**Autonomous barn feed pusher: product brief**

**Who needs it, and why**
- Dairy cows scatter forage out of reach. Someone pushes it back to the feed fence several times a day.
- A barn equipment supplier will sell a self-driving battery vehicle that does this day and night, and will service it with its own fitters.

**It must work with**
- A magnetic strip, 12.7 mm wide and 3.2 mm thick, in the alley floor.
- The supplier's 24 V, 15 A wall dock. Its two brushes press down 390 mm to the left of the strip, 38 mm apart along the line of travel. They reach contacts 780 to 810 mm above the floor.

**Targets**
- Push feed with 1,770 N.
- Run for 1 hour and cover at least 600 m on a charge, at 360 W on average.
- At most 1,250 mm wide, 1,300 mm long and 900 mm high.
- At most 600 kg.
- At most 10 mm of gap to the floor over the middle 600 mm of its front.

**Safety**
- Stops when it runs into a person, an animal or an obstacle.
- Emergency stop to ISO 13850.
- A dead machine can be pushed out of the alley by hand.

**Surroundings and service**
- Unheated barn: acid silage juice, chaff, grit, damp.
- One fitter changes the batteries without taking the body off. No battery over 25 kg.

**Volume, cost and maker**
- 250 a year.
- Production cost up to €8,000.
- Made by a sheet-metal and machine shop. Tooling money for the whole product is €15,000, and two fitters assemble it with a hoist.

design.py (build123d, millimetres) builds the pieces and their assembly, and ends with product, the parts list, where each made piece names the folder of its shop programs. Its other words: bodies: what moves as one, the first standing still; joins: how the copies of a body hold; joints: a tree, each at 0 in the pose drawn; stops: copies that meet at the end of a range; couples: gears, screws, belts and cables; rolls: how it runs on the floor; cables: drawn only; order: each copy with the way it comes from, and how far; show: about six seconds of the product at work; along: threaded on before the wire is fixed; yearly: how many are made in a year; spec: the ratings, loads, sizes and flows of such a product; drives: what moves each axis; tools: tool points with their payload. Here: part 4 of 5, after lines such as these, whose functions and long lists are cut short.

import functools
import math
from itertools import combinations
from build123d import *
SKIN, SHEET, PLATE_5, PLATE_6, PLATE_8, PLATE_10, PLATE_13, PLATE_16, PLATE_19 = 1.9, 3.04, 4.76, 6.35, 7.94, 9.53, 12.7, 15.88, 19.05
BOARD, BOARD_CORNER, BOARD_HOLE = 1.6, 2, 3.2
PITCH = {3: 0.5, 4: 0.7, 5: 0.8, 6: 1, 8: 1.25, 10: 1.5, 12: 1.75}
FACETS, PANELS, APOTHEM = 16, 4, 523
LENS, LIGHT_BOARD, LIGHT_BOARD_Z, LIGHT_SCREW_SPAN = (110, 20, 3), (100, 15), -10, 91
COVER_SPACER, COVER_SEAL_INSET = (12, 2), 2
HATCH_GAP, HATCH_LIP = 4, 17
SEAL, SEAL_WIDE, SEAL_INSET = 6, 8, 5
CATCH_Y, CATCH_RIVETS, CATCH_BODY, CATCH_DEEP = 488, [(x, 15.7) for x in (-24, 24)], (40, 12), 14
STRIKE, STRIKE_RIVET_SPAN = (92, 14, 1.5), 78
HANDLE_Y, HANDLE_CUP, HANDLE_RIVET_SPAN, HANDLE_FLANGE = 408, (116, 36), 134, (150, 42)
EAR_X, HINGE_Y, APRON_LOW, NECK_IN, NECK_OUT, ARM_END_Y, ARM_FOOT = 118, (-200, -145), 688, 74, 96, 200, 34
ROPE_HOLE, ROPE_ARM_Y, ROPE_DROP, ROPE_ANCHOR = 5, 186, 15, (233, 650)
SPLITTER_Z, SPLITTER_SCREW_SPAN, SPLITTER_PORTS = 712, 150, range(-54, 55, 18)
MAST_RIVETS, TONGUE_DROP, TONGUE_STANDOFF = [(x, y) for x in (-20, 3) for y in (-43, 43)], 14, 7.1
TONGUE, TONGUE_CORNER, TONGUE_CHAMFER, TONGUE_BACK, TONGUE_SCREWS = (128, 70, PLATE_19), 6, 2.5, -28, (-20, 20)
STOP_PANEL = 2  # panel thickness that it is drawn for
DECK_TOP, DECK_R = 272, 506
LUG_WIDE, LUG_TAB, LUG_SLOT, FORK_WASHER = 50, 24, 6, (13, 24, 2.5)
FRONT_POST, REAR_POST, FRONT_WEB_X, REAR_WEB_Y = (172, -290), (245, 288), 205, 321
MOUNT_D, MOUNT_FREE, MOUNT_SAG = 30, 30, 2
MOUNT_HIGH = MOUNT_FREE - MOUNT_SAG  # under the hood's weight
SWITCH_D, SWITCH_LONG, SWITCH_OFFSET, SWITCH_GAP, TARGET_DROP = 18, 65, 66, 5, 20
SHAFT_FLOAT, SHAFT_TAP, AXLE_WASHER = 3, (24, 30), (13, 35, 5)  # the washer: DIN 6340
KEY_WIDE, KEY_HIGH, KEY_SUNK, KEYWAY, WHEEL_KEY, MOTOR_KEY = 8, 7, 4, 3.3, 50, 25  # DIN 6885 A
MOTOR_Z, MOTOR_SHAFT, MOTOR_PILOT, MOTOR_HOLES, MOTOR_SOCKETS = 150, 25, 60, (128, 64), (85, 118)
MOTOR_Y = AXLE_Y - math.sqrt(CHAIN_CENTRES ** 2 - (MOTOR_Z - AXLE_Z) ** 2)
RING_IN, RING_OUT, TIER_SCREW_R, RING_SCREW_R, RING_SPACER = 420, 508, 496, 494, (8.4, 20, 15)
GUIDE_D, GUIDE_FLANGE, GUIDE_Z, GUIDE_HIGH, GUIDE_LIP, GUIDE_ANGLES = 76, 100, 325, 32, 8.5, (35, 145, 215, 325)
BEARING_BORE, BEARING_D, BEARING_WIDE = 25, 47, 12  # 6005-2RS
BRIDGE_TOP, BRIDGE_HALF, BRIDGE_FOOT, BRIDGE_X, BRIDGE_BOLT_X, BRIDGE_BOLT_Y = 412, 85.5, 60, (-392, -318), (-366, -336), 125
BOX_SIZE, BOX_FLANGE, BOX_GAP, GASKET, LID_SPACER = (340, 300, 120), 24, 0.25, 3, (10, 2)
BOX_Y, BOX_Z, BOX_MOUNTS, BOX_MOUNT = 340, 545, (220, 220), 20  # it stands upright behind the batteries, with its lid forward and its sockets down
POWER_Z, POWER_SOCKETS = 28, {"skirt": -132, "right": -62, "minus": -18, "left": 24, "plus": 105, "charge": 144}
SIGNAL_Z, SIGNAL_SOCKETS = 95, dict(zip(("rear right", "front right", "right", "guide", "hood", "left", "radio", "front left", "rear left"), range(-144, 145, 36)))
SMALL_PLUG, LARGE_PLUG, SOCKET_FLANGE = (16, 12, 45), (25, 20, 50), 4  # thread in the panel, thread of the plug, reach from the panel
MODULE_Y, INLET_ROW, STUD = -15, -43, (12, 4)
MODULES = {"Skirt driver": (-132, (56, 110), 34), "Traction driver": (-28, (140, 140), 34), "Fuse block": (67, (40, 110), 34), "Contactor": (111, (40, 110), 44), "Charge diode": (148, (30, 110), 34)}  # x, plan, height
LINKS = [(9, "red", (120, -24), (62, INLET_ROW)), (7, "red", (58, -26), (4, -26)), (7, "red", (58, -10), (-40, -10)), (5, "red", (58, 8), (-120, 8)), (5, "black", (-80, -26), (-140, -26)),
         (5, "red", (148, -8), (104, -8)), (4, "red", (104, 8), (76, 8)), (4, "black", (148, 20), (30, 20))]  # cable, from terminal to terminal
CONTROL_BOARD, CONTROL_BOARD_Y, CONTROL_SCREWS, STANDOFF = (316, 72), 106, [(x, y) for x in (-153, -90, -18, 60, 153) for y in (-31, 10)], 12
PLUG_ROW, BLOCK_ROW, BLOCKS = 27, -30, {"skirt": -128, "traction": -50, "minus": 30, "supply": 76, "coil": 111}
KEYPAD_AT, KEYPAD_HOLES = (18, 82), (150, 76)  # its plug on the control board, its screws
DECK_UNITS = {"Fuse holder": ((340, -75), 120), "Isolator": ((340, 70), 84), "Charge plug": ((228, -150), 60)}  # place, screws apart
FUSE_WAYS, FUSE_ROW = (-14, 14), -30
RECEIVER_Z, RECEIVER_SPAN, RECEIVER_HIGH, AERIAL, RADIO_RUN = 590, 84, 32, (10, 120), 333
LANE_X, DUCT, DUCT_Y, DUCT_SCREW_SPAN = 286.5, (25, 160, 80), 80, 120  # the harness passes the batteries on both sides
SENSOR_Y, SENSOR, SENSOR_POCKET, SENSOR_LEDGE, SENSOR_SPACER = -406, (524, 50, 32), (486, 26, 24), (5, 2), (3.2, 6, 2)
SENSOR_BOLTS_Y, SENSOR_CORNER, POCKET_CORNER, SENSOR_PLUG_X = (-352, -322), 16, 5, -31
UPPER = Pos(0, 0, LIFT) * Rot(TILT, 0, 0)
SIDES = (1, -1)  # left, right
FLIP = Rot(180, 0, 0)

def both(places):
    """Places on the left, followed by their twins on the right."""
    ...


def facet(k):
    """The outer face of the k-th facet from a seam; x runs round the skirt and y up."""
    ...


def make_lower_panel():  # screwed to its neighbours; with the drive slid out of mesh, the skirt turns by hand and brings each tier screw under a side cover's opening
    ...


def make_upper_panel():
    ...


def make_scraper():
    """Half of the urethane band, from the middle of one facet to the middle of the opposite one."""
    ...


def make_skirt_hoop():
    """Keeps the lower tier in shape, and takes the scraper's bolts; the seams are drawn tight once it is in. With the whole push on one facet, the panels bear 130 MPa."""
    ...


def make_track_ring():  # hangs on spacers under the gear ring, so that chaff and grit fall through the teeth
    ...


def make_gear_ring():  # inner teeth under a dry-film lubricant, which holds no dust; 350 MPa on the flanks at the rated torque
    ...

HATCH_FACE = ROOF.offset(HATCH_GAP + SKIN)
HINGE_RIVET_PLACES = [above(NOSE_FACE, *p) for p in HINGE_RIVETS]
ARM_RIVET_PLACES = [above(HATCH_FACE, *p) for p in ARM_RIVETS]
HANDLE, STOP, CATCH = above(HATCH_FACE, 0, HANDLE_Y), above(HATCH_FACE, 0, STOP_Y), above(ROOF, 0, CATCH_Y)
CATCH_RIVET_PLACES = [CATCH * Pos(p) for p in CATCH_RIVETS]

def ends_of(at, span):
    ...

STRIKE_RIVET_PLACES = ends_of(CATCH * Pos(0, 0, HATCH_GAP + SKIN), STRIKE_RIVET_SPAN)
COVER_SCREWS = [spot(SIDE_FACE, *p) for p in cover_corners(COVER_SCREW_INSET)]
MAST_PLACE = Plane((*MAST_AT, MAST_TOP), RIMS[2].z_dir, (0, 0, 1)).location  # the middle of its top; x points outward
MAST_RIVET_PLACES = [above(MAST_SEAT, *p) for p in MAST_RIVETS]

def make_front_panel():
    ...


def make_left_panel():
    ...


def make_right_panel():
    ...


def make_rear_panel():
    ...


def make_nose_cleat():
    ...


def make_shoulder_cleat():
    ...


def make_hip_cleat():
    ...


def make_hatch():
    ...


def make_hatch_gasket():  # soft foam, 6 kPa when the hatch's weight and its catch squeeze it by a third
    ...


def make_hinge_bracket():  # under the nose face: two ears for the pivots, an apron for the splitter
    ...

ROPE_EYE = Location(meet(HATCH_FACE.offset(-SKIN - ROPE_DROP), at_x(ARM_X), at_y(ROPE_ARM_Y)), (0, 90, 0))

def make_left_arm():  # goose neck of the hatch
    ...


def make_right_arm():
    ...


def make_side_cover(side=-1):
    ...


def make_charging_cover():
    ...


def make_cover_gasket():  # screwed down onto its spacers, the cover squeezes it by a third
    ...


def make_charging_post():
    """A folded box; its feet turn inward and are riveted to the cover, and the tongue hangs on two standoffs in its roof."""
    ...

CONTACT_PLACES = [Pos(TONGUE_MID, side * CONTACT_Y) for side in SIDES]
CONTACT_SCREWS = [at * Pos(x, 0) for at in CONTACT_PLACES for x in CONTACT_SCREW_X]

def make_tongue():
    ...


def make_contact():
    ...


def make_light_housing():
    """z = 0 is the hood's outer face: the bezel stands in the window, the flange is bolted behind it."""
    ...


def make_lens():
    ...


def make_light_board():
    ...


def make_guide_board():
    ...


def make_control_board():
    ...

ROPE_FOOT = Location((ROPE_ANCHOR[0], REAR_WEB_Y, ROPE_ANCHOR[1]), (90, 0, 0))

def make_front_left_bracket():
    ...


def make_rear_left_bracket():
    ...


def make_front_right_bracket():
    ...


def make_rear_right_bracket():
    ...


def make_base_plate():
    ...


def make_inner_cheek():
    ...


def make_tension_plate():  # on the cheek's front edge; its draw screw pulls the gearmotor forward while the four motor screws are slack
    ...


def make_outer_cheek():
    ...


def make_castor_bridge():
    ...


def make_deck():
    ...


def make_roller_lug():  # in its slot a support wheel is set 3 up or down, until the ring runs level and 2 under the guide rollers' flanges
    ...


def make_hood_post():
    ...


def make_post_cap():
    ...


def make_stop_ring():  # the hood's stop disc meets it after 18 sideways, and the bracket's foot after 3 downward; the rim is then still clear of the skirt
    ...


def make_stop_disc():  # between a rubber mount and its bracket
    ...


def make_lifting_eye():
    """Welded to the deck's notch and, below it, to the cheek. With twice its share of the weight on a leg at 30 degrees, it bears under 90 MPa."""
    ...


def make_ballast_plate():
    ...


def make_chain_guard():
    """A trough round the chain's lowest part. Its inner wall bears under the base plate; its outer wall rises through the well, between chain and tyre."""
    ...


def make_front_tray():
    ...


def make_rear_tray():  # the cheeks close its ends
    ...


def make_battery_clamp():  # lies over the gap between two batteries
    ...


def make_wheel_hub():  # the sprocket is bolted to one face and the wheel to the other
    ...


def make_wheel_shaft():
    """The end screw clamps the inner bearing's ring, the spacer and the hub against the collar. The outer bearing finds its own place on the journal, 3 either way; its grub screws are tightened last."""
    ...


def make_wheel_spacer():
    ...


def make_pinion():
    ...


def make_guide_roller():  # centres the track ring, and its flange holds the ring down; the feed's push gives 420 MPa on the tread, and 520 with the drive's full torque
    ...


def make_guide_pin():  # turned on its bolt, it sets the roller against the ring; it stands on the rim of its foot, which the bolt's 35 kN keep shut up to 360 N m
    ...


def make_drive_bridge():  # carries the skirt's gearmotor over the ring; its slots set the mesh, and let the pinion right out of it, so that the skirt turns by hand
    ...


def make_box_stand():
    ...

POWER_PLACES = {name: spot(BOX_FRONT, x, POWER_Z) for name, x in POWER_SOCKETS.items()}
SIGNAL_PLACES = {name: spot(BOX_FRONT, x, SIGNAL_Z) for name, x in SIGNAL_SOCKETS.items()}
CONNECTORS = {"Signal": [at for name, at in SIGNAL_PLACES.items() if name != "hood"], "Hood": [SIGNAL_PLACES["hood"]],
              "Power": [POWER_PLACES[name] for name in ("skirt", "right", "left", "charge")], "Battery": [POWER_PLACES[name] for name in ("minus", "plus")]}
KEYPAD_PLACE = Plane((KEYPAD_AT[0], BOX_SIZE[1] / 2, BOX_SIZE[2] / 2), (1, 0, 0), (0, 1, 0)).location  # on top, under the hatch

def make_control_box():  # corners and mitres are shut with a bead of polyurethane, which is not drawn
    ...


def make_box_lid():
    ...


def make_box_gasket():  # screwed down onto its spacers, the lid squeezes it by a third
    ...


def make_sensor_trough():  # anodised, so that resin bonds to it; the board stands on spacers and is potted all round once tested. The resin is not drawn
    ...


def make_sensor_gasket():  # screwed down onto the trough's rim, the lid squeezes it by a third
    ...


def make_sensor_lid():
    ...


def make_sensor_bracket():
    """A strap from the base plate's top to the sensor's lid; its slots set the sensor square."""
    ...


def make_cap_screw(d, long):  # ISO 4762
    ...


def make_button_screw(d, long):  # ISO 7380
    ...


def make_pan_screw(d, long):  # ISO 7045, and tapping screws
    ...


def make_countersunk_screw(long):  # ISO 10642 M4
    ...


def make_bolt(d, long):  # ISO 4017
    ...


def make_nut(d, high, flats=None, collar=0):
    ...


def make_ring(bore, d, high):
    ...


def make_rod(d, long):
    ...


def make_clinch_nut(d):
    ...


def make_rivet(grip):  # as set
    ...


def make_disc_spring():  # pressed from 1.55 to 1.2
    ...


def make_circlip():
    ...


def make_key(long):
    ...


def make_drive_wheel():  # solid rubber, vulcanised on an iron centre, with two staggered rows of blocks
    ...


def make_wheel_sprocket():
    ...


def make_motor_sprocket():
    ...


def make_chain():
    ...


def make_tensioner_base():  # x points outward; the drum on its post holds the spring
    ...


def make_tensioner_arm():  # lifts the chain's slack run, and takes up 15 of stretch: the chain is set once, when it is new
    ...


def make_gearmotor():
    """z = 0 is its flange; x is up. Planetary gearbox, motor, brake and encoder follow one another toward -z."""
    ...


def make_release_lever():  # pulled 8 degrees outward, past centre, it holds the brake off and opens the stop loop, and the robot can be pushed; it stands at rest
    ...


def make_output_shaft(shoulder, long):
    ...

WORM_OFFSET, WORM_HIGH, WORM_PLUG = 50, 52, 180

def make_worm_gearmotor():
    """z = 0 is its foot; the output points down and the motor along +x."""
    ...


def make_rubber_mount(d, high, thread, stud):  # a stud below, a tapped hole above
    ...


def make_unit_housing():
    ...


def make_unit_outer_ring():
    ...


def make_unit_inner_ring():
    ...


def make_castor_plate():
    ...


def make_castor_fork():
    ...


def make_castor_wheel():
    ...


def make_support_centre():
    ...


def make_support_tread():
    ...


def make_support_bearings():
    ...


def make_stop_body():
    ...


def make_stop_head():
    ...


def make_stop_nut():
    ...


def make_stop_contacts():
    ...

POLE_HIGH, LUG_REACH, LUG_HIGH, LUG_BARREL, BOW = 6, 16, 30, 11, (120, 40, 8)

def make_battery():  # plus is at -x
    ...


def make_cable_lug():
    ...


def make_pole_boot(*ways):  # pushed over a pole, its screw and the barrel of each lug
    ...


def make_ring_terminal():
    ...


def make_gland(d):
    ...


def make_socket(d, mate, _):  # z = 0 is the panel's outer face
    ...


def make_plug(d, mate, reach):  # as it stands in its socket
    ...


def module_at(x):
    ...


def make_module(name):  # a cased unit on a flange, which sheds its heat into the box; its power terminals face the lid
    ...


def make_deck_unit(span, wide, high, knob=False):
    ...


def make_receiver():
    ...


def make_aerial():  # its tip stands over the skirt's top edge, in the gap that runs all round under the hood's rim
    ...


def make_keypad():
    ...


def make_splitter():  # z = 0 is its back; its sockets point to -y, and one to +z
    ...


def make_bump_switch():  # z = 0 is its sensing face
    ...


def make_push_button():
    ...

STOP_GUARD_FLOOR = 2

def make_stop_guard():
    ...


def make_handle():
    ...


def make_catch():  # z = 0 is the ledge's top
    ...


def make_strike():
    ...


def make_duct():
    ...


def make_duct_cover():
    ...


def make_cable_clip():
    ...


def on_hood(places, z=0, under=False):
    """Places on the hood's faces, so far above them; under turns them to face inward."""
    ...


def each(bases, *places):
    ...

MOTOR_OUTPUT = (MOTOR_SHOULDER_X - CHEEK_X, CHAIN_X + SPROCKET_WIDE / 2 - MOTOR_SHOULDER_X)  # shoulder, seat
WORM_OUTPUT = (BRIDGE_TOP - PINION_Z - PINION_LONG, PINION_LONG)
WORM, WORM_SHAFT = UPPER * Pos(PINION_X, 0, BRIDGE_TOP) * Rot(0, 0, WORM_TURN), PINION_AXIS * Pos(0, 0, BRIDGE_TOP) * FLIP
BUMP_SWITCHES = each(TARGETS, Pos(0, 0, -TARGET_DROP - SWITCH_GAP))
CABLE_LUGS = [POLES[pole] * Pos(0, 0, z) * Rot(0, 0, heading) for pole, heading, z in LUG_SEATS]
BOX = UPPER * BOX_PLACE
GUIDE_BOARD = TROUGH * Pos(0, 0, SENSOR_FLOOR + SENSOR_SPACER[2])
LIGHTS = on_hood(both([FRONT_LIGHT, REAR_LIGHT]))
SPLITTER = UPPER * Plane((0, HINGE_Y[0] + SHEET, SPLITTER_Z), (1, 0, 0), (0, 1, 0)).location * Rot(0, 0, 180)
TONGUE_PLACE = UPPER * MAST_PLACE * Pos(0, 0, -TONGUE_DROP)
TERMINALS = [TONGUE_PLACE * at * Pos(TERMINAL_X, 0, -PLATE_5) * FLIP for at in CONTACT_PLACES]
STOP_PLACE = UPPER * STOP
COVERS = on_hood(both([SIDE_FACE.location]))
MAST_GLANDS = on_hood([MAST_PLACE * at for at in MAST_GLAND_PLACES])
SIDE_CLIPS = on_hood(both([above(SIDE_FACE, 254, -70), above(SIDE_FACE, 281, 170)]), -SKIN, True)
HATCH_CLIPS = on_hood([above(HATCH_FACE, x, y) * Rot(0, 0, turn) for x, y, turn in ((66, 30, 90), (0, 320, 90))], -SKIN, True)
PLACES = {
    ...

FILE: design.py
    "Hinge rivet": on_hood(HINGE_RIVET_PLACES),
    "Arm rivet": on_hood(both(ARM_RIVET_PLACES)),
    "Hatch gasket": on_hood([HATCH_FACE.offset(-SKIN - SEAL).location]),
    "Hatch catch": on_hood([CATCH]),
    "Catch rivet": on_hood(CATCH_RIVET_PLACES),
    "Catch strike": on_hood([CATCH], HATCH_GAP),
    "Strike rivet": on_hood(STRIKE_RIVET_PLACES),
    "Handle": on_hood([HANDLE]),
    "Handle rivet": on_hood(ends_of(HANDLE, HANDLE_RIVET_SPAN), SKIN),
    "Stop guard": [STOP_PLACE],
    **{f"Stop button {part}": [STOP_PLACE * Pos(0, 0, STOP_GUARD_FLOOR)] for part in ("body", "head", "contacts")},
    "Stop button nut": [STOP_PLACE * Pos(0, 0, STOP_PANEL - SKIN)],
    "Cable clip": SIDE_CLIPS + HATCH_CLIPS,
    "Cover gasket": [COVERS[0], COVERS[1] * Pos(0, 0, GASKET) * FLIP],
    "Cover spacer": on_hood(both(COVER_SCREWS)),
    "Side cover": [COVERS[1] * Pos(0, 0, COVER_SPACER[1])],
    "Charging cover": [COVERS[0] * Pos(0, 0, COVER_SPACER[1])],
    "Power gland": MAST_GLANDS,
    "Power gland nut": each(MAST_GLANDS, Pos(0, 0, -SKIN) * FLIP),
    "Cover screw": on_hood(both(COVER_SCREWS), COVER_SPACER[1] + SKIN),
    "Charging post": on_hood([MAST_PLACE]),
    "Post rivet": on_hood([MAST_PLACE * at for at in MAST_RIVET_PLACES], -SKIN, True),
    "Tongue": [TONGUE_PLACE],
    "Tongue standoff": on_hood([MAST_PLACE * Pos(x, 0) for x in TONGUE_SCREWS], under=True),
    "Tongue screw": [TONGUE_PLACE * Pos(x, 0, -TONGUE[2]) * FLIP for x in TONGUE_SCREWS],
    "Contact": each([TONGUE_PLACE], *CONTACT_PLACES),
    "Contact screw": each([TONGUE_PLACE], *CONTACT_SCREWS),
    "Ring terminal": TERMINALS,
    "Terminal screw": each(TERMINALS, Pos(0, 0, 0.8)),
}


def copies(name, piece):
    return [at * piece for at in PLACES[name]]


if __name__ == "__main__":
    assembly = Compound(children=[
        *copies("Base plate", make_base_plate()),  # Base plate
        *copies("Inner cheek", make_inner_cheek()),  # Inner cheek
        *copies("Outer cheek", make_outer_cheek()),  # Outer cheek
        *copies("Castor bridge", make_castor_bridge()),  # Castor bridge
        *copies("Deck", make_deck()),  # Deck
        *copies("Roller lug", make_roller_lug()),  # Roller lug
        *copies("Hood post", make_hood_post()),  # Hood post
        *copies("Post cap", make_post_cap()),  # Post cap
        *copies("Stop ring", make_stop_ring()),  # Stop ring
        *copies("Lifting eye", make_lifting_eye()),  # Lifting eye
        *copies("Ballast plate", make_ballast_plate()),  # Ballast plate
        *copies("Ballast bolt", make_bolt(12, 50)),  # Ballast bolt
        *copies("Wheel hub", make_wheel_hub()),  # Wheel hub
        *copies("Drive wheel", make_drive_wheel()),  # Drive wheel
        *copies("Wheel screw", make_cap_screw(8, 25)),  # Wheel screw
        *copies("Wheel sprocket", make_wheel_sprocket()),  # Wheel sprocket
        *copies("Sprocket screw", make_cap_screw(8, 35)),  # Sprocket screw
        *copies("Wheel shaft", make_wheel_shaft()),  # Wheel shaft
        *copies("Wheel key", make_key(WHEEL_KEY)),  # Wheel key
        *copies("Wheel spacer", make_wheel_spacer()),  # Wheel spacer
        *copies("Wheel bearing housing", make_unit_housing()),  # Wheel bearing housing
        *copies("Wheel bearing outer ring", make_unit_outer_ring()),  # Wheel bearing outer ring
        *copies("Wheel bearing inner ring", make_unit_inner_ring()),  # Wheel bearing inner ring
        *copies("Axle washer", make_ring(*AXLE_WASHER)),  # Axle washer
        *copies("Axle screw", make_bolt(12, 25)),  # Axle screw
        *copies("Bearing bolt", make_bolt(10, 25)),  # Bearing bolt
        *copies("Wheel gearmotor", make_gearmotor()),  # Wheel gearmotor
        *copies("Wheel gearmotor shaft", make_output_shaft(*MOTOR_OUTPUT)),  # Wheel gearmotor shaft
        *copies("Motor washer", make_ring(8.4, 16, 1.6)),  # Motor washer
        *copies("Motor screw", make_cap_screw(8, 25)),  # Motor screw
        *copies("Tension plate", make_tension_plate()),  # Tension plate
        *copies("Tension plate screw", make_cap_screw(6, 16)),  # Tension plate screw
        *copies("Draw screw", make_bolt(8, 35)),  # Draw screw
        *copies("Release lever", make_release_lever()),  # Release lever
        *copies("Motor key", make_key(MOTOR_KEY)),  # Motor key
        *copies("Motor sprocket", make_motor_sprocket()),  # Motor sprocket
        *copies("End washer", make_ring(8.4, 30, 1.5)),  # End washer
        *copies("End screw", make_cap_screw(8, 16)),  # End screw
        *copies("Chain", make_chain()),  # Chain
        *copies("Tensioner base", make_tensioner_base()),  # Tensioner base
        *copies("Tensioner arm", make_tensioner_arm()),  # Tensioner arm
        *copies("Tensioner screw", make_cap_screw(6, 16)),  # Tensioner screw
        *copies("Chain guard", make_chain_guard()),  # Chain guard
        *copies("Guard screw", make_button_screw(6, 12)),  # Guard screw
        *copies("Castor plate", make_castor_plate()),  # Castor plate
        *copies("Castor fork", make_castor_fork()),  # Castor fork
        *copies("Castor wheel", make_castor_wheel()),  # Castor wheel
        *copies("Castor bolt", make_bolt(10, 16)),  # Castor bolt
        *copies("Sensor trough", make_sensor_trough()),  # Sensor trough
        *copies("Guide board spacer", make_ring(*SENSOR_SPACER)),  # Guide board spacer
        *copies("Guide board", make_guide_board()),  # Guide board
        *copies("Guide board screw", make_pan_screw(3, 8)),  # Guide board screw
        *copies("Sensor gasket", make_sensor_gasket()),  # Sensor gasket
        *copies("Sensor lid", make_sensor_lid()),  # Sensor lid
        *copies("Signal gland", make_gland(16)),  # Signal gland
        *copies("Signal gland nut", make_nut(16, 5, 21)),  # Signal gland nut
        *copies("Sensor lid screw", make_pan_screw(3, 8)),  # Sensor lid screw
        *copies("Sensor bracket", make_sensor_bracket()),  # Sensor bracket
        *copies("Sensor screw", make_cap_screw(5, 25)),  # Sensor screw
        *copies("Sensor bracket screw", make_button_screw(6, 16)),  # Sensor bracket screw
        *copies("Support wheel centre", make_support_centre()),  # Support wheel centre
        *copies("Support wheel tread", make_support_tread()),  # Support wheel tread
        *copies("Support wheel bearings", make_support_bearings()),  # Support wheel bearings
        *copies("Support shim", make_ring(*FORK_WASHER)),  # Support shim
        *copies("Support washer", make_ring(*FORK_WASHER)),  # Support washer
        *copies("Support axle", make_bolt(12, 90)),  # Support axle
        *copies("Support nut", make_nut(12, 10.8, collar=3.6)),  # Support nut
        *copies("Track ring", make_track_ring()),  # Track ring
        *copies("Ring spacer", make_ring(*RING_SPACER)),  # Ring spacer
        *copies("Ring screw", make_cap_screw(8, 35)),  # Ring screw
        *copies("Gear ring", make_gear_ring()),  # Gear ring
        *copies("Gear pin", make_ring(3, 5, 40)),  # Gear pin
        *copies("Guide roller", make_guide_roller()),  # Guide roller
        *copies("Roller bearing outer ring", make_ring(32.1, BEARING_D, BEARING_WIDE)),  # Roller bearing outer ring
        *copies("Roller bearing inner ring", make_ring(BEARING_BORE, 32, BEARING_WIDE)),  # Roller bearing inner ring
        *copies("Guide pin", make_guide_pin()),  # Guide pin
        *copies("Circlip", make_circlip()),  # Circlip
        *copies("Guide bolt", make_bolt(12, 100)),  # Guide bolt
        *copies("Drive bridge", make_drive_bridge()),  # Drive bridge
        *copies("Bridge washer", make_ring(10.5, 20, 2)),  # Bridge washer
        *copies("Bridge bolt", make_bolt(10, 20)),  # Bridge bolt
        *copies("Skirt gearmotor", make_worm_gearmotor()),  # Skirt gearmotor
        *copies("Skirt gearmotor shaft", make_output_shaft(*WORM_OUTPUT)),  # Skirt gearmotor shaft
        *copies("Skirt motor screw", make_cap_screw(8, 20)),  # Skirt motor screw
        *copies("Pinion", make_pinion()),  # Pinion
        *copies("Lower panel", make_lower_panel()),  # Lower panel
        *copies("Upper panel", make_upper_panel()),  # Upper panel
        *copies("Seam screw", make_button_screw(5, 8)),  # Seam screw
        *copies("Seam nut", make_clinch_nut(5)),  # Seam nut
        *copies("Upper rivet", make_rivet(2 * SKIN)),  # Upper rivet
        *copies("Skirt hoop", make_skirt_hoop()),  # Skirt hoop
        *copies("Scraper", make_scraper()),  # Scraper
        *copies("Scraper washer", make_ring(8.4, 30, 1.5)),  # Scraper washer
        *copies("Scraper bolt", make_button_screw(8, 25)),  # Scraper bolt
        *copies("Tier washer", make_ring(8.4, 16, 1.6)),  # Tier washer
        *copies("Tier screw", make_cap_screw(8, 20)),  # Tier screw
        *copies("Front tray", make_front_tray()),  # Front tray
        *copies("Rear tray", make_rear_tray()),  # Rear tray
        *copies("Battery rod", make_rod(8, 240)),  # Battery rod
        *copies("Tray nut", make_nut(8, 6.8)),  # Tray nut
        *copies("Battery", make_battery()),  # Battery
        *copies("Battery clamp", make_battery_clamp()),  # Battery clamp
        *copies("Clamp nut", make_nut(8, 6.8, collar=2.4)),  # Clamp nut
        *copies("Cable lug", make_cable_lug()),  # Cable lug
        *copies("Pole screw", make_cap_screw(6, 12)),  # Pole screw
        *copies("Pole boot", make_pole_boot(1)),  # Pole boot
        *copies("Twin boot", make_pole_boot(1, -1)),  # Twin boot
        *copies("Fuse holder", make_deck_unit(DECK_UNITS["Fuse holder"][1], 60, 36)),  # Fuse holder
        *copies("Isolator", make_deck_unit(DECK_UNITS["Isolator"][1], 70, 50, True)),  # Isolator
        *copies("Charge plug", make_deck_unit(DECK_UNITS["Charge plug"][1], 36, 44)),  # Charge plug
        *copies("Deck screw", make_cap_screw(5, 16)),  # Deck screw
        *copies("Cable duct", make_duct()),  # Cable duct
        *copies("Duct cover", make_duct_cover()),  # Duct cover
        *copies("Duct screw", make_button_screw(5, 12)),  # Duct screw
        *copies("Box stand", make_box_stand()),  # Box stand
        *copies("Stand bolt", make_bolt(8, 16)),  # Stand bolt
        *copies("Receiver", make_receiver()),  # Receiver
        *copies("Aerial", make_aerial()),  # Aerial
        *copies("Receiver screw", make_cap_screw(5, 12)),  # Receiver screw
        *copies("Box mount", make_rubber_mount(BOX_MOUNT, BOX_MOUNT, 6, 18)),  # Box mount
        *copies("Box nut", make_nut(6, 5.2, collar=1.8)),  # Box nut
        *copies("Control box", make_control_box()),  # Control box
        *copies("Box screw", make_button_screw(6, 8)),  # Box screw
        *copies("Lid nut", make_clinch_nut(5)),  # Lid nut
        *copies("Standoff", make_ring(3, 4.2, STANDOFF)),  # Standoff
        *copies("Signal socket", make_socket(*SMALL_PLUG)),  # Signal socket
        *copies("Signal plug", make_plug(*SMALL_PLUG)),  # Signal plug
        *copies("Hood socket", make_socket(*LARGE_PLUG)),  # Hood socket
        *copies("Hood plug", make_plug(*LARGE_PLUG)),  # Hood plug
        *copies("Power socket", make_socket(*LARGE_PLUG)),  # Power socket
        *copies("Power plug", make_plug(*LARGE_PLUG)),  # Power plug
        *copies("Battery socket", make_socket(*LARGE_PLUG)),  # Battery socket
        *copies("Battery plug", make_plug(*LARGE_PLUG)),  # Battery plug
        *copies("Small socket nut", make_nut(16, 3, 19)),  # Small socket nut
        *copies("Large socket nut", make_nut(25, 3.5, 30)),  # Large socket nut
        *copies("Traction driver", make_module("Traction driver")),  # Traction driver
        *copies("Skirt driver", make_module("Skirt driver")),  # Skirt driver
        *copies("Fuse block", make_module("Fuse block")),  # Fuse block
        *copies("Contactor", make_module("Contactor")),  # Contactor
        *copies("Charge diode", make_module("Charge diode")),  # Charge diode
        *copies("Module nut", make_clinch_nut(4)),  # Module nut
        *copies("Module screw", make_cap_screw(4, 10)),  # Module screw
        *copies("Control board", make_control_board()),  # Control board
        *copies("Control board screw", make_pan_screw(3, 8)),  # Control board screw
        *copies("Box gasket", make_box_gasket()),  # Box gasket
        *copies("Lid spacer", make_ring(5.3, *LID_SPACER)),  # Lid spacer
        *copies("Box lid", make_box_lid()),  # Box lid
        *copies("Lid screw", make_button_screw(5, 12)),  # Lid screw
        *copies("Keypad", make_keypad()),  # Keypad
        *copies("Keypad nut", make_clinch_nut(4)),  # Keypad nut
        *copies("Keypad screw", make_cap_screw(4, 10)),  # Keypad screw
        *copies("Hood mount", make_rubber_mount(MOUNT_D, MOUNT_HIGH, 8, 20)),  # Hood mount
        *copies("Stop disc", make_stop_disc()),  # Stop disc
        *copies("Bump switch", make_bump_switch()),  # Bump switch
        *copies("Bump switch nut", make_nut(SWITCH_D, 4, 24)),  # Bump switch nut
        *copies("Front left bracket", make_front_left_bracket()),  # Front left bracket
        *copies("Rear left bracket", make_rear_left_bracket()),  # Rear left bracket
        *copies("Front right bracket", make_front_right_bracket()),  # Front right bracket
        *copies("Rear right bracket", make_rear_right_bracket()),  # Rear right bracket
        *copies("Bracket nut", make_clinch_nut(6)),  # Bracket nut
        *copies("Bump target", make_bolt(10, 25)),  # Bump target
        *copies("Target nut", make_nut(10, 5)),  # Target nut
        *copies("Mount washer", make_ring(8.4, 16, 1.6)),  # Mount washer
        *copies("Mount screw", make_cap_screw(8, 25)),  # Mount screw
        *copies("Hood screw", make_button_screw(6, 10)),  # Hood screw
        *copies("Front panel", make_front_panel()),  # Front panel
        *copies("Left panel", make_left_panel()),  # Left panel
        *copies("Right panel", make_right_panel()),  # Right panel
        *copies("Rear panel", make_rear_panel()),  # Rear panel
        *copies("Hatch", make_hatch()),  # Hatch
        *copies("Hinge bracket", make_hinge_bracket()),  # Hinge bracket
        *copies("Left arm", make_left_arm()),  # Left arm
        *copies("Right arm", make_right_arm()),  # Right arm
        *copies("Nose cleat", make_nose_cleat()),  # Nose cleat
        *copies("Shoulder cleat", make_shoulder_cleat()),  # Shoulder cleat
        *copies("Hip cleat", make_hip_cleat()),  # Hip cleat
        *copies("Hood rivet", make_rivet(2 * SKIN)),  # Hood rivet
        *copies("Cover nut", make_clinch_nut(6)),  # Cover nut
        *copies("Light housing", make_light_housing()),  # Light housing
        *copies("Light board", make_light_board()),  # Light board
        *copies("Light board screw", make_pan_screw(2.9, 9.5)),  # Light board screw
        *copies("Lens", make_lens()),  # Lens
        *copies("Light bolt", make_button_screw(5, 14)),  # Light bolt
        *copies("Light washer", make_ring(5.3, 10, 1)),  # Light washer
        *copies("Light nut", make_nut(5, 4.7, collar=1.5)),  # Light nut
        *copies("Push button", make_push_button()),  # Push button
        *copies("Push button nut", make_nut(22, 3, 26)),  # Push button nut
        *copies("Friction washer", make_ring(10.5, 20, 2)),  # Friction washer
        *copies("Disc spring", make_disc_spring()),  # Disc spring
        *copies("Pivot bolt", make_bolt(10, 25)),  # Pivot bolt
        *copies("Pivot nut", make_nut(10, 8.4, collar=3)),  # Pivot nut
        *copies("Splitter", make_splitter()),  # Splitter
        *copies("Splitter nut", make_clinch_nut(4)),  # Splitter nut
        *copies("Splitter screw", make_cap_screw(4, 10)),  # Splitter screw
        *copies("Hinge rivet", make_rivet(SKIN + SHEET)),  # Hinge rivet
        *copies("Arm rivet", make_rivet(SKIN + SHEET)),  # Arm rivet
        *copies("Hatch gasket", make_hatch_gasket()),  # Hatch gasket
        *copies("Hatch catch", make_catch()),  # Hatch catch
        *copies("Catch rivet", make_rivet(2 * SKIN)),  # Catch rivet
        *copies("Catch strike", make_strike()),  # Catch strike
        *copies("Strike rivet", make_rivet(SKIN + STRIKE[2])),  # Strike rivet
        *copies("Handle", make_handle()),  # Handle
        *copies("Handle rivet", make_rivet(2 * SKIN)),  # Handle rivet
        *copies("Stop guard", make_stop_guard()),  # Stop guard
        *copies("Stop button body", make_stop_body()),  # Stop button body
        *copies("Stop button head", make_stop_head()),  # Stop button head
        *copies("Stop button nut", make_stop_nut()),  # Stop button nut
        *copies("Stop button contacts", make_stop_contacts()),  # Stop button contacts
        *copies("Cable clip", make_cable_clip()),  # Cable clip
        *copies("Cover gasket", make_cover_gasket()),  # Cover gasket
        *copies("Cover spacer", make_ring(6.4, *COVER_SPACER)),  # Cover spacer
        *copies("Side cover", make_side_cover()),  # Side cover
        *copies("Charging cover", make_charging_cover()),  # Charging cover
        *copies("Power gland", make_gland(16)),  # Power gland
        *copies("Power gland nut", make_nut(16, 5, 21)),  # Power gland nut
        *copies("Cover screw", make_button_screw(6, 10)),  # Cover screw
        *copies("Charging post", make_charging_post()),  # Charging post
        *copies("Post rivet", make_rivet(SKIN + SHEET)),  # Post rivet
        *copies("Tongue standoff", make_ring(5, TONGUE_STANDOFF, TONGUE_DROP)),  # Tongue standoff
        *copies("Tongue", make_tongue()),  # Tongue
        *copies("Tongue screw", make_cap_screw(5, 25)),  # Tongue screw
        *copies("Contact", make_contact()),  # Contact
        *copies("Contact screw", make_countersunk_screw(16)),  # Contact screw
        *copies("Ring terminal", make_ring_terminal()),  # Ring terminal
        *copies("Terminal screw", make_cap_screw(4, 5)),  # Terminal screw
    ])


# ================================================================ cables
def point(frame, x=0, y=0, z=0):
    return (frame * Pos(x, y, z)).position


def up(x, y, z):
    return point(UPPER, x, y, z)


def cable(d, colour, *corners, hatch_from=None):
    """Straight runs between corners, bent at three diameters or more; from corner hatch_from on, it is tied to the hatch."""
    corners = [Vector(p) for p in corners]
    ways = [(b - a).normalized() for a, b in zip(corners, corners[1:])]
    stops = [(0, corners[0], ways[0])]
    for k, (p, a, b) in enumerate(zip(corners[1:], ways, ways[1:]), 1):
        half = math.radians(a.get_angle(b)) / 2
        reach = max(3 * d * math.tan(half), d)
        stops += [(k, p - a * reach, a), (k, p + b * reach, b)]
    stops.append((len(corners) - 1, corners[-1], ways[-1]))
    return {"d": d, "finish": f"{colour} plastic", "through": [["hatch" if hatch_from and k >= hatch_from else "frame", tuple(p), tuple(way)] for k, p, way in stops]}


def stud(x, y):
    """The top of a power terminal, in the control box's own frame."""
    return Vector(x, y, SHEET + module_at(x)[2] + STUD[1])


def in_box(d, colour, *corners):
    return cable(d, colour, *(point(BOX, *p) for p in corners))


def link(d, colour, *ends):
    """A loop from terminal to terminal, toward the lid."""
    a, b = (stud(*p) for p in ends)
    top = max(a.Z, b.Z) + 3 * d + 3
    return in_box(d, colour, a, (a.X, a.Y, top), (b.X, b.Y, top), b)


def power_lead(d, colour, name):
    """From a socket of the lower row, in a loop to its terminal."""
    x, tail, top = POWER_SOCKETS[name], LARGE_PLUG[0] - BOX_SIZE[1] / 2, POWER_Z + 6 * d + 1
    knee = tail + 3 * d
    return in_box(d, colour, (x, tail, POWER_Z), (x, knee, POWER_Z), (x, knee, top), (x, INLET_ROW, top), stud(x, INLET_ROW))


def signal_lead(name):
    """From a socket of the upper row, over the units and down to its plug on the control board."""
    x, row, size = SIGNAL_SOCKETS[name], CONTROL_BOARD_Y + PLUG_ROW, LARGE_PLUG if name == "hood" else SMALL_PLUG
    return in_box(7 if name == "hood" else 4, "grey", (x, size[0] - BOX_SIZE[1] / 2, SIGNAL_Z), (x, row, SIGNAL_Z), (x, row, STANDOFF + BOARD))


def board_lead(colour, name):
    """From the rear of a unit to its terminal block on the control board."""
    x = BLOCKS[name]
    return in_box(4, colour, (x, MODULE_Y + module_at(x)[1][1] / 2 - 13, BLOCK_Z), (x, CONTROL_BOARD_Y + BLOCK_ROW - 6, BLOCK_Z))


def barrel(k, rise=0):
    return point(CABLE_LUGS[k], LUG_REACH, 0, 14 + rise)


def socket(k, side):
    return Vector(side * MOTOR_SOCKETS[k], MOTOR_Y, MOTOR_Z + 99)


def port(k, drop=0):
    return point(SPLITTER, -SPLITTER_PORTS[k], -29 - drop, 18)


def clipped(clip, shift=0, along=20):
    return [point(clip, x, shift, 8) for x in (-along, along)]


def to_light(k):
    return [point(LIGHTS[k], z=z) for z in (-62, LIGHT_BOARD_Z)]


FUSE, ISOLATOR, CHARGE_PLUG = (PLACES[name][0] for name in DECK_UNITS)
RECEIVER, CATCH_PLACE = PLACES["Receiver"][0], PLACES["Hatch catch"][0]
BLOCK_Z, LINK_RISE = STANDOFF + BOARD + 4, 58
# In the ducts the cables lie one above the other, each at its own height; none crosses the way out of the batteries but their own leads.
LEVEL = {"motor": 285, "plus": 296, "skirt": 296.5, "guide": 305, "charge": 306, "hood": 315.5, "encoder": 323.5, "front bump": 329.5, "minus": 315, "radio": RADIO_RUN, "rear bump": 337}
ROUND_POST, ROUND_BATTERY = [(148, -252), (235, -252)], [(LANE_X, 192), (225, 245)]
PAST_ROLLER, PAST_DUCT = [(LANE_X, 175), (235, 235)], [(LANE_X + 16, 172), (LANE_X - 16, 208), ROUND_BATTERY[1]]
CHARGE_POLES_X, CHARGE_HIGH = -22, LEVEL["charge"] - DECK_TOP


def run(level, side, *corners):
    return [up(side * x, y, LEVEL[level]) for x, y in corners]


def lane(level, side, start=-130):
    """Back through a duct, and round the rear battery; the upper cables turn sooner, ahead of the guide roller."""
    return run(level, side, (LANE_X, start), *(PAST_ROLLER if LEVEL[level] > GUIDE_Z - 6 else ROUND_BATTERY))


def to_power(level, name):
    return [up(POWER_SOCKETS[name], BOX_Y - POWER_Z, LEVEL[level]), point(BOX * POWER_PLACES[name], z=LARGE_PLUG[2])]


def to_signal(level, name):
    return [up(SIGNAL_SOCKETS[name], BOX_Y - SIGNAL_Z, LEVEL[level]), point(BOX * SIGNAL_PLACES[name], z=(LARGE_PLUG if name == "hood" else SMALL_PLUG)[2])]


def charge_lead(k, colour, shift):
    """From a contact, through its gland in the cover, down to the charge plug."""
    terminal, gland = TERMINALS[k], MAST_GLANDS[k]
    return cable(5, colour, point(terminal, 11, 0, 14), point(gland, z=26.5), *rise(point(gland, z=-35), 630), *(point(CHARGE_PLUG, shift, -shift, z) for z in (150, 44)))


def rise(start, z):
    """From a plug or gland on the level chassis, up to a height above the deck."""
    below = point(UPPER.inverse(), *start)
    return [start, up(below.X, below.Y, z)]


def side_run(k, side, shift):
    """From the splitter round the hinge, back through the clips under a side face, and past the control box."""
    first, second = SIDE_CLIPS[(0 if side > 0 else 2):][:2]
    return [port(k), port(k, 36 + 3 * shift), up(side * 262, HINGE_Y[0] + 21, 647 - 3 * shift), point(first, -45, -side * shift, 8), point(second, 25, -side * shift, 8),
            *(up(side * x, y, z - 2 * shift) for x, y, z in ((262, 285, 690), (200, 308, 690), (180, 390, 666)))]


def check_rope(side):
    """Hooked into a rear bracket and an arm. Its ferrule is set so that it is taut as the arm reaches the ledge, and it takes the hand's pull."""
    foot, eye = (Vector(side * at.position.X, at.position.Y, at.position.Z) for at in (ROPE_FOOT, ROPE_EYE))
    corners = [foot + Vector(0, SHEET), foot - Vector(0, 18), (side * 207, 262, 632), (side * 207, 240, 405), (side * 207, ROPE_ARM_Y, 405), eye + Vector(side * 24), eye - Vector(side * SHEET)]
    return {**cable(2.5, "grey", *(up(*p) for p in corners), hatch_from=5), "finish": "stainless steel"}


# Supply rails
# 24 V battery: four 12 V 60 Ah in two series pairs, each pole under a boot. Each pair has its own 50 A fuse; behind the fuses they join,
#   and 16 mm2 run through the isolator's first pole to the contactor.
# 24 V drives, behind the contactor and through the fuse block: 40 A to each channel of the traction driver (a wheel motor draws 20 A, 36 A at
#   peak, on 6 mm2 in conduit), and 30 A to the skirt driver (the skirt motor draws 16 A, 28 A at peak, on 4 mm2). The controller reads the
#   skirt's current and backs out of a jam; if it doesn't, the driver trips after 3 s, and behind that stands the motor's thermal cut-out.
# 24 V control, taken ahead of the contactor through 5 A in the fuse block and 4 A on the control board: contactor coil (0.5 A), two brakes
#   (0.8 A each) and the switches of their hand releases, all in the encoder cables, four light bars (20 mA each), four bump switches, six relays (10 to 20 mA each).
# Stop loop, joined on the control board: coil, brakes and the drivers' enable lines are fed through the stop button's first contact, the switch
#   in the hatch's catch, the hand releases' relay and the four bump relays in series. Coil and brakes return through the stop button's second contact.
#   A pressed button, an open hatch, a latched lever, a bump, or a broken lead to any of them cuts all three drives without the controller, which
#   watches both of the button's contacts and the contactor's auxiliary contact. After a bump, a timed relay bridges the bump relays alone for 2 s,
#   and the robot creeps back the way it came with its skirt still. The trunk to the splitter has eleven cores: four for the stop button, two
#   for the catch, two for the lights and three for the push buttons.
# 5 V, 1 A from the board's converter: controller, encoders, guide sensor, keypad, receiver, and the drivers' command lines.
#   On the board, guide sensor and receiver have JST PH plugs, and the 24 V bump switches JST XH; neither fits the other. The eight M12 sockets share
#   one pin-out, so that a swapped cable does no harm: 1 and 2 brake, 3 +5 V, 4 ground, 5 and 6 signals at 5 V, 7 and 8 a switch at 24 V (8 feeds it).
# 24 V charge, 15 A from the dock: contacts, plug, 2 x 4 mm2 through the isolator's second and third pole, blocking diode with 25 A fuse, battery side
#   of the contactor. With the isolator off, the control box is dead on the dock too. There is no fan.
HANDS = (("left", 1), ("right", -1))
CABLES = [
    *(cable(9, "black", barrel(a), barrel(a, LINK_RISE), barrel(a + 1, LINK_RISE), barrel(a + 1)) for a in (0, 2, 4)),
    *(cable(9, "red", *rise(barrel(k), DECK_TOP + high), *(point(FUSE, x, FUSE_ROW, z) for z in (high, 36))) for k, x, high in zip((6, 7), FUSE_WAYS, (82, 92))),
    cable(9, "red", point(FUSE, 0, 52, 24), point(ISOLATOR, 0, -34, 24)),
    cable(9, "red", point(ISOLATOR, 0, 34, 24), point(ISOLATOR, 0, 70, 24), *run("plus", 1, *PAST_DUCT), *to_power("plus", "plus")),
    cable(9, "black", barrel(8), barrel(8, LINK_RISE), *run("minus", 1, (POWER_SOCKETS["minus"], 190)), *to_power("minus", "minus")),
    *(power_lead(d, colour, name) for name, d, colour in (("skirt", 7, "grey"), ("right", 8, "grey"), ("minus", 9, "black"), ("left", 8, "grey"), ("plus", 9, "red"), ("charge", 7, "grey"))),
    *(link(*one) for one in LINKS),
    *map(signal_lead, SIGNAL_SOCKETS),
    *(board_lead(colour, name) for name, colour in zip(BLOCKS, ("grey", "grey", "black", "red", "blue"))),
    cable(5, "grey", point(BOX * KEYPAD_PLACE, z=-12), point(BOX, *KEYPAD_AT, BOX_SIZE[2] / 2), point(BOX, *KEYPAD_AT, STANDOFF + BOARD)),
    *(cable(12, "black", *rise(socket(0, side), 294), up(side * ROUND_POST[0][0], ROUND_POST[0][1], 294), *run("motor", side, ROUND_POST[1]), *lane("motor", side), *to_power("motor", name)) for name, side in HANDS),
    *(cable(7, "grey", *rise(socket(1, side), LEVEL["encoder"]), *run("encoder", side, (138, -252), ROUND_POST[1]), *lane("encoder", side), *to_signal("encoder", name)) for name, side in HANDS),

    cable(10, "black", *(point(WORM, WORM_PLUG, WORM_OFFSET, z) for z in (WORM_HIGH - 68, LEVEL["skirt"] - BRIDGE_TOP)), *lane("skirt", -1, -40), *to_power("skirt", "skirt")),
    cable(5, "grey", *(point(GUIDE_BOARD, x, 0, BOARD + 3) for x in (SENSOR_PLUG_X + 4, 0)), (0, SENSOR_Y, 225), *rise(Vector(0, MOTOR_Y - 14, 225), LEVEL["guide"]), *run("guide", -1, (110, -252), ROUND_POST[1]), *lane("guide", -1), *to_signal("guide", "guide")),
    cable(5, "grey", point(RECEIVER, -30, 0, 18), point(RECEIVER, RADIO_RUN - RECEIVER_Z, 0, 18), *to_signal("radio", "radio")),
    *(cable(4, "yellow", point(at, z=-SWITCH_LONG), *run("front bump", side, (FRONT_POST[0], FRONT_POST[1] - SWITCH_OFFSET), (225, -330), ROUND_POST[1]), *lane("front bump", side), *to_signal("front bump", f"front {name}"))
      for at, (name, side) in zip(BUMP_SWITCHES[::2], HANDS)),
    *(cable(4, "yellow", point(at, z=-SWITCH_LONG), *run("rear bump", side, (REAR_POST[0], REAR_POST[1] - SWITCH_OFFSET)), *to_signal("rear bump", f"rear {name}")) for at, (name, side) in zip(BUMP_SWITCHES[1::2], HANDS)),
    cable(9, "grey", port(3), port(3, 90), up(200, -185, 593), up(205, -215, 480), *run("hood", 1, (205, -215), (268, -205)), *lane("hood", 1), *to_signal("hood", "hood")),
    *(cable(4, "black", port(k), port(k, 56), up(side * 105, -415, 575), *to_light(light)) for k, side, light in ((5, 1, 0), (1, -1, 2))),
    *(cable(4, "black", *side_run(k, side, -2.1), *to_light(light)) for k, side, light in ((6, 1, 1), (0, -1, 3))),
    cable(4, "black", *side_run(2, -1, 2.1), up(-110, 395, 630), point(PLACES["Push button"][1], z=-90), point(PLACES["Push button"][1], z=-36)),
    cable(3, "black", *(point(PLACES["Push button"][k], z=z) for k, z in ((1, -36), (1, -54), (0, -54), (0, -36)))),
    cable(4, "black", *side_run(4, 1, 2.1), up(110, 395, 630), up(50, 460, 640), *(point(CATCH_PLACE, x, 0, -8) for x in (50, CATCH_BODY[0] / 2))),
    cable(5, "black", point(SPLITTER, SPLITTER_PORTS[0], 0, 44), point(SPLITTER, SPLITTER_PORTS[0], 0, 72), up(66, -125, 665), up(66, -60, 665), up(66, -60, 767), *clipped(HATCH_CLIPS[0], along=-30)[::-1],
          *clipped(HATCH_CLIPS[1], along=25), point(STOP_PLACE, 5, -80, -37), point(STOP_PLACE, 5, -13, -37), hatch_from=4),
    charge_lead(0, "red", -6),
    charge_lead(1, "black", 6),
    cable(10, "black", *(point(CHARGE_PLUG, 0, y, CHARGE_HIGH) for y in (22, 55)), *run("charge", 1, (LANE_X, -40)), *(point(ISOLATOR, CHARGE_POLES_X, y, CHARGE_HIGH) for y in (-62, -34))),
    cable(10, "black", *(point(ISOLATOR, CHARGE_POLES_X, y, CHARGE_HIGH) for y in (34, 80)), *run("charge", 1, *PAST_DUCT), *to_power("charge", "charge")),
    *map(check_rope, SIDES),
]


# ================================================================ the product
def named(name, *numbers):
    return [f"{name}-{k}" for k in numbers or range(1, len(PLACES[name]) + 1)]


def all_of(*names):
    return [copy for name in names for copy in named(name)]


def share(name, k, of):
    """The k-th of so many equal shares of a piece's copies, counted from 0."""
    count = len(PLACES[name]) // of
    return range(k * count + 1, (k + 1) * count + 1)


def way_of(at, local=(0, 0, 1)):
    return [round(v, 6) for v in point(at, *local) - at.position]


LEANING = way_of(UPPER)
ABOVE, BELOW, UNDER = [0, 0, 1], [0, 0, -1], way_of(UPPER, (0, 0, -1))


def put(names, way, travel):
    return [{"put": names, "from": way, "travel": travel}]


def drive_in(name, travel, numbers=(), local=(0, 0, 1)):
    """Steps that bring copies in along their own axes; those that point the same way share a step."""
    ways = {}
    for k in numbers or range(1, len(PLACES[name]) + 1):
        ways.setdefault(tuple(way_of(PLACES[name][k - 1], local)), []).append(f"{name}-{k}")
    return [{"put": names, "from": list(way), "travel": travel} for way, names in ways.items()]


def one_by_one(names, way, travel):
    return [step for name in names for step in put([name], way, travel)]


def aside(group, first, steps, way, travel):
    """A group that is built on the bench, and then fitted."""
    return [{"group": group, "steps": [{"put": [first]}, *steps]}, *put([f"@{group}"], way, travel)]


BACK = (0, 0, -1)


def wheel_steps(k):
    n, out, inward = k + 1, [SIDES[k], 0, 0], [-SIDES[k], 0, 0]
    units = [f"Wheel bearing {part}-{{}}" for part in ("housing", "outer ring", "inner ring")]
    return [
        *aside(f"wheel {n}", f"Wheel hub-{n}", [*put(named("Wheel sprocket", n), inward, 40), *drive_in("Sprocket screw", 50, share("Sprocket screw", k, 2)),
                                                *put(named("Drive wheel", n), out, 100), *drive_in("Wheel screw", 60, share("Wheel screw", k, 2))], BELOW, 260),
        *aside(f"shaft {n}", f"Wheel shaft-{n}", drive_in("Wheel key", 20, [n]), out, 280),
        *put(named("Wheel spacer", n), inward, 80),
        *put([unit.format(n) for unit in units], inward, 60),
        *put([unit.format(n + 2) for unit in units], out, 70),
    ]


def guide_steps(k):
    """The pin is pressed in while a tube anvil reaches the lower bearing's inner ring through the roller's open top. The upper bearing follows under a flat sleeve
    that bears on both its rings, with the pin on its foot and the roller on a split ring; no force goes through the balls."""
    rings = lambda n: named("Roller bearing outer ring", n) + named("Roller bearing inner ring", n)
    steps = [*put(rings(2 * k - 1), UNDER, 30), *put(named("Guide pin", k), UNDER, 50), *put(rings(2 * k), LEANING, 30), *put(named("Circlip", k), LEANING, 15)]
    return aside(f"guide roller {k}", f"Guide roller-{k}", steps, LEANING, 130)


def panel_nuts(k):
    return drive_in("Seam nut", 15, share("Seam nut", k - 1, PANELS))


OUTWARD = tuple(facet(0).z_dir)
LOWER_STEPS = [*panel_nuts(1), *(step for k in range(2, PANELS + 1) for step in aside(f"lower panel {k}", f"Lower panel-{k}", panel_nuts(k), way_of(PLACES["Lower panel"][k - 1], OUTWARD), 200)),
               *drive_in("Seam screw", 20)]
UPPER_STEPS = [*drive_in("Upper panel", 200, range(2, PANELS + 1), OUTWARD), *drive_in("Upper rivet", 20)]


def light_steps(k):
    steps = [*drive_in("Light board", 25, [k]), *drive_in("Light board screw", 25, share("Light board screw", k - 1, 4)), *drive_in("Lens", 15, [k])]
    return aside(f"light bar {k}", f"Light housing-{k}", steps, way_of(LIGHTS[k - 1], BACK), 40)


HINGE_STEPS = [*drive_in("Splitter nut", 15), *drive_in("Friction washer", 20, (1, 3)), *put(["Left arm-1"], [1, 0, 0], 60), *put(["Right arm-1"], [-1, 0, 0], 60), *drive_in("Friction washer", 20, (2, 4)), *drive_in("Disc spring", 20),
               *drive_in("Pivot bolt", 40), *drive_in("Pivot nut", 25), *drive_in("Splitter", 70), *drive_in("Splitter screw", 40)]
HATCH_STEPS = [*drive_in("Hatch gasket", 30, local=BACK), *drive_in("Handle", 40), *drive_in("Handle rivet", 20), *drive_in("Stop guard", 20), *put(all_of("Stop button body", "Stop button head"), way_of(STOP_PLACE), 70), *drive_in("Stop button nut", 30, local=BACK),
               *drive_in("Stop button contacts", 30, local=BACK), *drive_in("Cable clip", 20, (5, 6)), *drive_in("Catch strike", 15, local=BACK), *drive_in("Strike rivet", 20)]
HOOD_STEPS = [
    *one_by_one(all_of("Left panel", "Right panel", "Rear panel"), UNDER, 280),
    *(step for name in ("Nose cleat", "Shoulder cleat", "Hip cleat") for step in drive_in(name, 40, local=(-1, 0, 0))),
    *drive_in("Hood rivet", 20), *drive_in("Cover nut", 20),
    *(step for k in range(1, 5) for step in light_steps(k)), *drive_in("Light bolt", 20), *drive_in("Light washer", 15), *drive_in("Light nut", 20),
    *put(["Hatch catch-1"], way_of(CATCH_PLACE, (0, -1, 0)), 40), *drive_in("Catch rivet", 20),
    *drive_in("Push button", 50), *drive_in("Push button nut", 45), *drive_in("Cable clip", 20, range(1, 5)),
    *aside("hinge", "Hinge bracket-1", HINGE_STEPS, UNDER, 260), *drive_in("Hinge rivet", 20),
    *aside("hatch", "Hatch-1", HATCH_STEPS, way_of(STOP_PLACE), 120), *drive_in("Arm rivet", 20),
]
BOX_STEPS = [*drive_in("Standoff", 20, local=BACK), *drive_in("Lid nut", 20), *drive_in("Module nut", 15), *drive_in("Keypad nut", 15),
             *(step for kind in CONNECTORS for step in drive_in(f"{kind} socket", 35)), *drive_in("Small socket nut", 25), *drive_in("Large socket nut", 30),
             *put(all_of(*MODULES), way_of(BOX), 130), *drive_in("Module screw", 130), *drive_in("Box mount", 20, local=BACK), *drive_in("Box screw", 130),
             *drive_in("Control board", 130), *drive_in("Control board screw", 130), *drive_in("Keypad", 25), *drive_in("Keypad screw", 30),
             *drive_in("Box gasket", 20), *drive_in("Lid spacer", 15), *drive_in("Box lid", 20), *drive_in("Lid screw", 25)]
SENSOR_STEPS = [*drive_in("Guide board spacer", 30), *drive_in("Guide board", 30), *drive_in("Guide board screw", 30), *drive_in("Sensor gasket", 15),
                *aside("sensor lid", "Sensor lid-1", [*drive_in("Signal gland", 20), *drive_in("Signal gland nut", 20)], ABOVE, 30),
                *drive_in("Sensor lid screw", 20), *drive_in("Sensor bracket", 20), *drive_in("Sensor screw", 30)]
POST_STEPS = [*drive_in("Tongue standoff", 20, local=BACK),
              *aside("tongue", "Tongue-1", [*drive_in("Contact", 20), *drive_in("Contact screw", 25), *drive_in("Ring terminal", 30), *drive_in("Terminal screw", 30)], way_of(TONGUE_PLACE, (1, 0, 0)), 90),
              *drive_in("Tongue screw", 100),
              *aside("charging cover", "Charging cover-1", [*drive_in("Power gland", 20), *drive_in("Power gland nut", 20)], way_of(MAST_GLANDS[0], BACK), 50), *drive_in("Post rivet", 20)]
BRACKETS = [f"{end} {side} bracket" for side in ("left", "right") for end in ("Front", "Rear")]


def bracket_steps(k):
    target = aside(f"bump target {k + 1}", f"Bump target-{k + 1}", put(named("Target nut", 2 * k + 1), LEANING, 25), UNDER, 25)
    return [*drive_in("Bracket nut", 15, share("Bracket nut", k, 4)), *target, *drive_in("Target nut", 15, [2 * k + 2])]


ORDER = [
    {"put": ["Base plate-1"]},
    *aside("cheeks", "Castor bridge-1", [*put(["Inner cheek-1"], [1, 0, 0], 30), *put(["Inner cheek-2"], [-1, 0, 0], 30)], ABOVE, 40),
    *drive_in("Outer cheek", 40, local=(0, 1, 0)), *drive_in("Deck", 40), *put(named("Roller lug"), LEANING, 30), *drive_in("Hood post", 30), *drive_in("Post cap", 30),
    *drive_in("Stop ring", 30), *put(named("Lifting eye"), LEANING, 100), *drive_in("Hood mount", 70), *drive_in("Bump switch", 80), *drive_in("Bump switch nut", 50),
    *one_by_one(named("Ballast plate", *share("Ballast plate", 0, 2)), [1, 0, 0], 220), *one_by_one(named("Ballast plate", *share("Ballast plate", 1, 2)), [-1, 0, 0], 220), *drive_in("Ballast bolt", 90),
    *wheel_steps(0), *wheel_steps(1), *drive_in("Bearing bolt", 40, range(9, 17)),
    *({"put": named("Bearing bolt", *share("Bearing bolt", k, 4)), "path": [[-110 * side, 0, 0], [0, 0, 520]]} for k, side in enumerate(SIDES)),
    *({"put": named(name, k), "path": [[-110 * side, 0, 0], [0, 0, 520]]} for name in ("Axle washer", "Axle screw") for k, side in enumerate(SIDES, 1)),
    *put(all_of("Castor plate", "Castor fork", "Castor wheel"), BELOW, 200), *drive_in("Castor bolt", 25),
    *aside("guide sensor", "Sensor trough-1", SENSOR_STEPS, [0, -1, 0], 140), *drive_in("Sensor bracket screw", 25),
    *(step for k in (1, 2) for step in put(named("Wheel gearmotor", k) + named("Wheel gearmotor shaft", k), [0, -1, 0], 200)),
    *drive_in("Release lever", 30), *drive_in("Tension plate", 20), *drive_in("Tension plate screw", 25), *drive_in("Draw screw", 45),
    *drive_in("Motor key", 15, (1, 2)), *drive_in("Motor sprocket", 50), *drive_in("End washer", 20, (1, 2)), *drive_in("End screw", 30, (1, 2)),
    *({"put": [chain], "in_place": "wound"} for chain in named("Chain")), *drive_in("Motor washer", 20), *drive_in("Motor screw", 40),
    *(step for k, side in enumerate(SIDES, 1) for step in put(named("Tensioner base", k) + named("Tensioner arm", k), [side, 0, 0], 160)), *drive_in("Tensioner screw", 25),
    *put(named("Chain guard"), BELOW, 230), *drive_in("Guard screw", 20),
    *(step for k in range(1, 5) for step in put([f"Support wheel {part}-{k}" for part in ("centre", "tread", "bearings")], LEANING, 100)),
    *put(named("Support shim"), LEANING, 60), *drive_in("Support washer", 15), *drive_in("Support axle", 100), *drive_in("Support nut", 30),
    *aside("ring", "Track ring-1", [*drive_in("Ring spacer", 20), *drive_in("Gear ring", 20), *drive_in("Gear pin", 50), *drive_in("Ring screw", 45)], LEANING, 280),
    *(step for k in range(1, 5) for step in guide_steps(k)), *drive_in("Guide bolt", 130),
    *put(all_of("Front tray"), ABOVE, 580), {"put": all_of("Rear tray"), "path": [[0, 0, 300], [0, -6, 0], [0, 0, 280]]},
    *drive_in("Battery rod", 40), *drive_in("Tray nut", 250), *drive_in("Battery", 580), *drive_in("Battery clamp", 40), *drive_in("Clamp nut", 30),
    *drive_in("Cable lug", 20, range(1, 9)), *drive_in("Cable lug", 20, [9]), *drive_in("Pole screw", 25), *drive_in("Pole boot", 45), *drive_in("Twin boot", 45),
    *put(all_of(*DECK_UNITS), LEANING, 40), *drive_in("Deck screw", 25), *drive_in("Cable duct", 30), *drive_in("Duct screw", 100), *drive_in("Duct cover", 20),
    *aside("skirt drive", "Drive bridge-1", [*put(all_of("Skirt gearmotor", "Skirt gearmotor shaft"), LEANING, 70), *drive_in("Skirt motor screw", 30), *drive_in("Motor key", 15, [3]), *put(["Pinion-1"], UNDER, 140),
                                             *drive_in("End washer", 20, [3]), *drive_in("End screw", 30, [3])], LEANING, 130),
    *drive_in("Bridge washer", 20), *drive_in("Bridge bolt", 30),
    *aside("box stand", "Box stand-1", [*drive_in("Receiver", 20), *drive_in("Receiver screw", 25)], LEANING, 330), *drive_in("Stand bolt", 25),
    {"group": "control box", "steps": [{"put": ["Control box-1"]}, *BOX_STEPS]}, {"put": ["@control box"], "path": [way_of(BOX, (0, 0, 25)), way_of(UPPER, (0, 0, 330))]}, *drive_in("Box nut", 25),
    *({"put": all_of(*names), "path": [way_of(UPPER, move) for move in ((0, 0, -35), (0, -ahead, 0), (0, 0, 420))]} for names, ahead in ((("Power plug", "Battery plug"), 135), (("Signal plug", "Hood plug"), 70))),
    *aside("lower tier", "Lower panel-1", LOWER_STEPS, LEANING, 700), *aside("upper tier", "Upper panel-1", UPPER_STEPS, LEANING, 360), *drive_in("Tier washer", 220), *drive_in("Tier screw", 220), *drive_in("Aerial", 20),
    *put(named("Skirt hoop"), UNDER, 130), *drive_in("Scraper", 120, local=tuple(facet(3).z_dir)), *drive_in("Scraper washer", 15), *drive_in("Scraper bolt", 40),
    *drive_in("Stop disc", 20), *(step for k, name in enumerate(BRACKETS) for step in aside(name.lower(), f"{name}-1", bracket_steps(k), LEANING, 40)), *drive_in("Mount washer", 15), *drive_in("Mount screw", 30),
    *aside("hood", "Front panel-1", HOOD_STEPS, LEANING, 240), *drive_in("Hood screw", 25),
    *drive_in("Cover gasket", 20, [1]), *drive_in("Cover gasket", 20, [2], BACK), *drive_in("Cover spacer", 15), *drive_in("Side cover", 30),
    *aside("charging post", "Charging post-1", POST_STEPS, way_of(PLACES["Charging cover"][0]), 40), *drive_in("Cover screw", 25),
]


def made(name, material, finish):
    return {"folder": name.lower().replace(" ", "_"), "material": material, "finish": finish}


def thread(d, start, end, at=(0, 0), male=False, pitch=None):
    return {"male": male, "d": d, "pitch": pitch or PITCH[d], "from": [*at, start], "to": [*at, end]}


def thread_in(at, d, deep):
    """A tapped hole below a place."""
    return {**thread(d, 0, 0), "from": list(at.position), "to": list(point(at, z=-deep))}


def unit(title, material, finish, grams, *threads, **more):
    return {"bought": title, "material": material, "finish": finish, "grams": grams, **({"threads": list(threads)} if threads else {}), **more}


def standard(title, finish="zinc steel"):
    return {"bought": title, "finish": finish}


def hardened(title, finish):  # a clinch fastener of the type that is made for stainless sheet, up to HRB 88
    return {**standard(title, finish), "material": "hardened stainless steel"}


STEEL, STAINLESS, YELLOW, BLACK, BRIGHT = "mild steel S235", "stainless steel 304", "#f0a80c paint", "black paint", "stainless steel"
WHEEL_MOTOR = "planetary gear motor 24 V 375 W, 2300 rpm, 50:1, 62 N m, sealed, slide flange, encoder, spring-applied brake with latching hand release and its monitor switch"
SKIRT_MOTOR = "worm gear motor 24 V 300 W, 2400 rpm, 100:1, 66 N m, sealed, with thermal cut-out"
FLANGE_UNIT, CASTOR_UNIT = "flanged bearing unit UCF206, shaft 30, bolts 83 apart", "swivel castor, top plate 140 x 110, 160 x 40 polyurethane, 300 kg"
SUPPORT_UNIT, STOP_UNIT = "polyurethane wheel 80 x 40, bore 12, ball-bearing, cast iron, 200 kg", "emergency stop button 22 mm, 40 mm head, twist release, 2 NC"
SHORT_RIVET, LONG_RIVET = "stainless blind rivet 4.8 x 8, dome, grip 2 to 4", "stainless blind rivet 4.8 x 10, dome, grip 4 to 6"
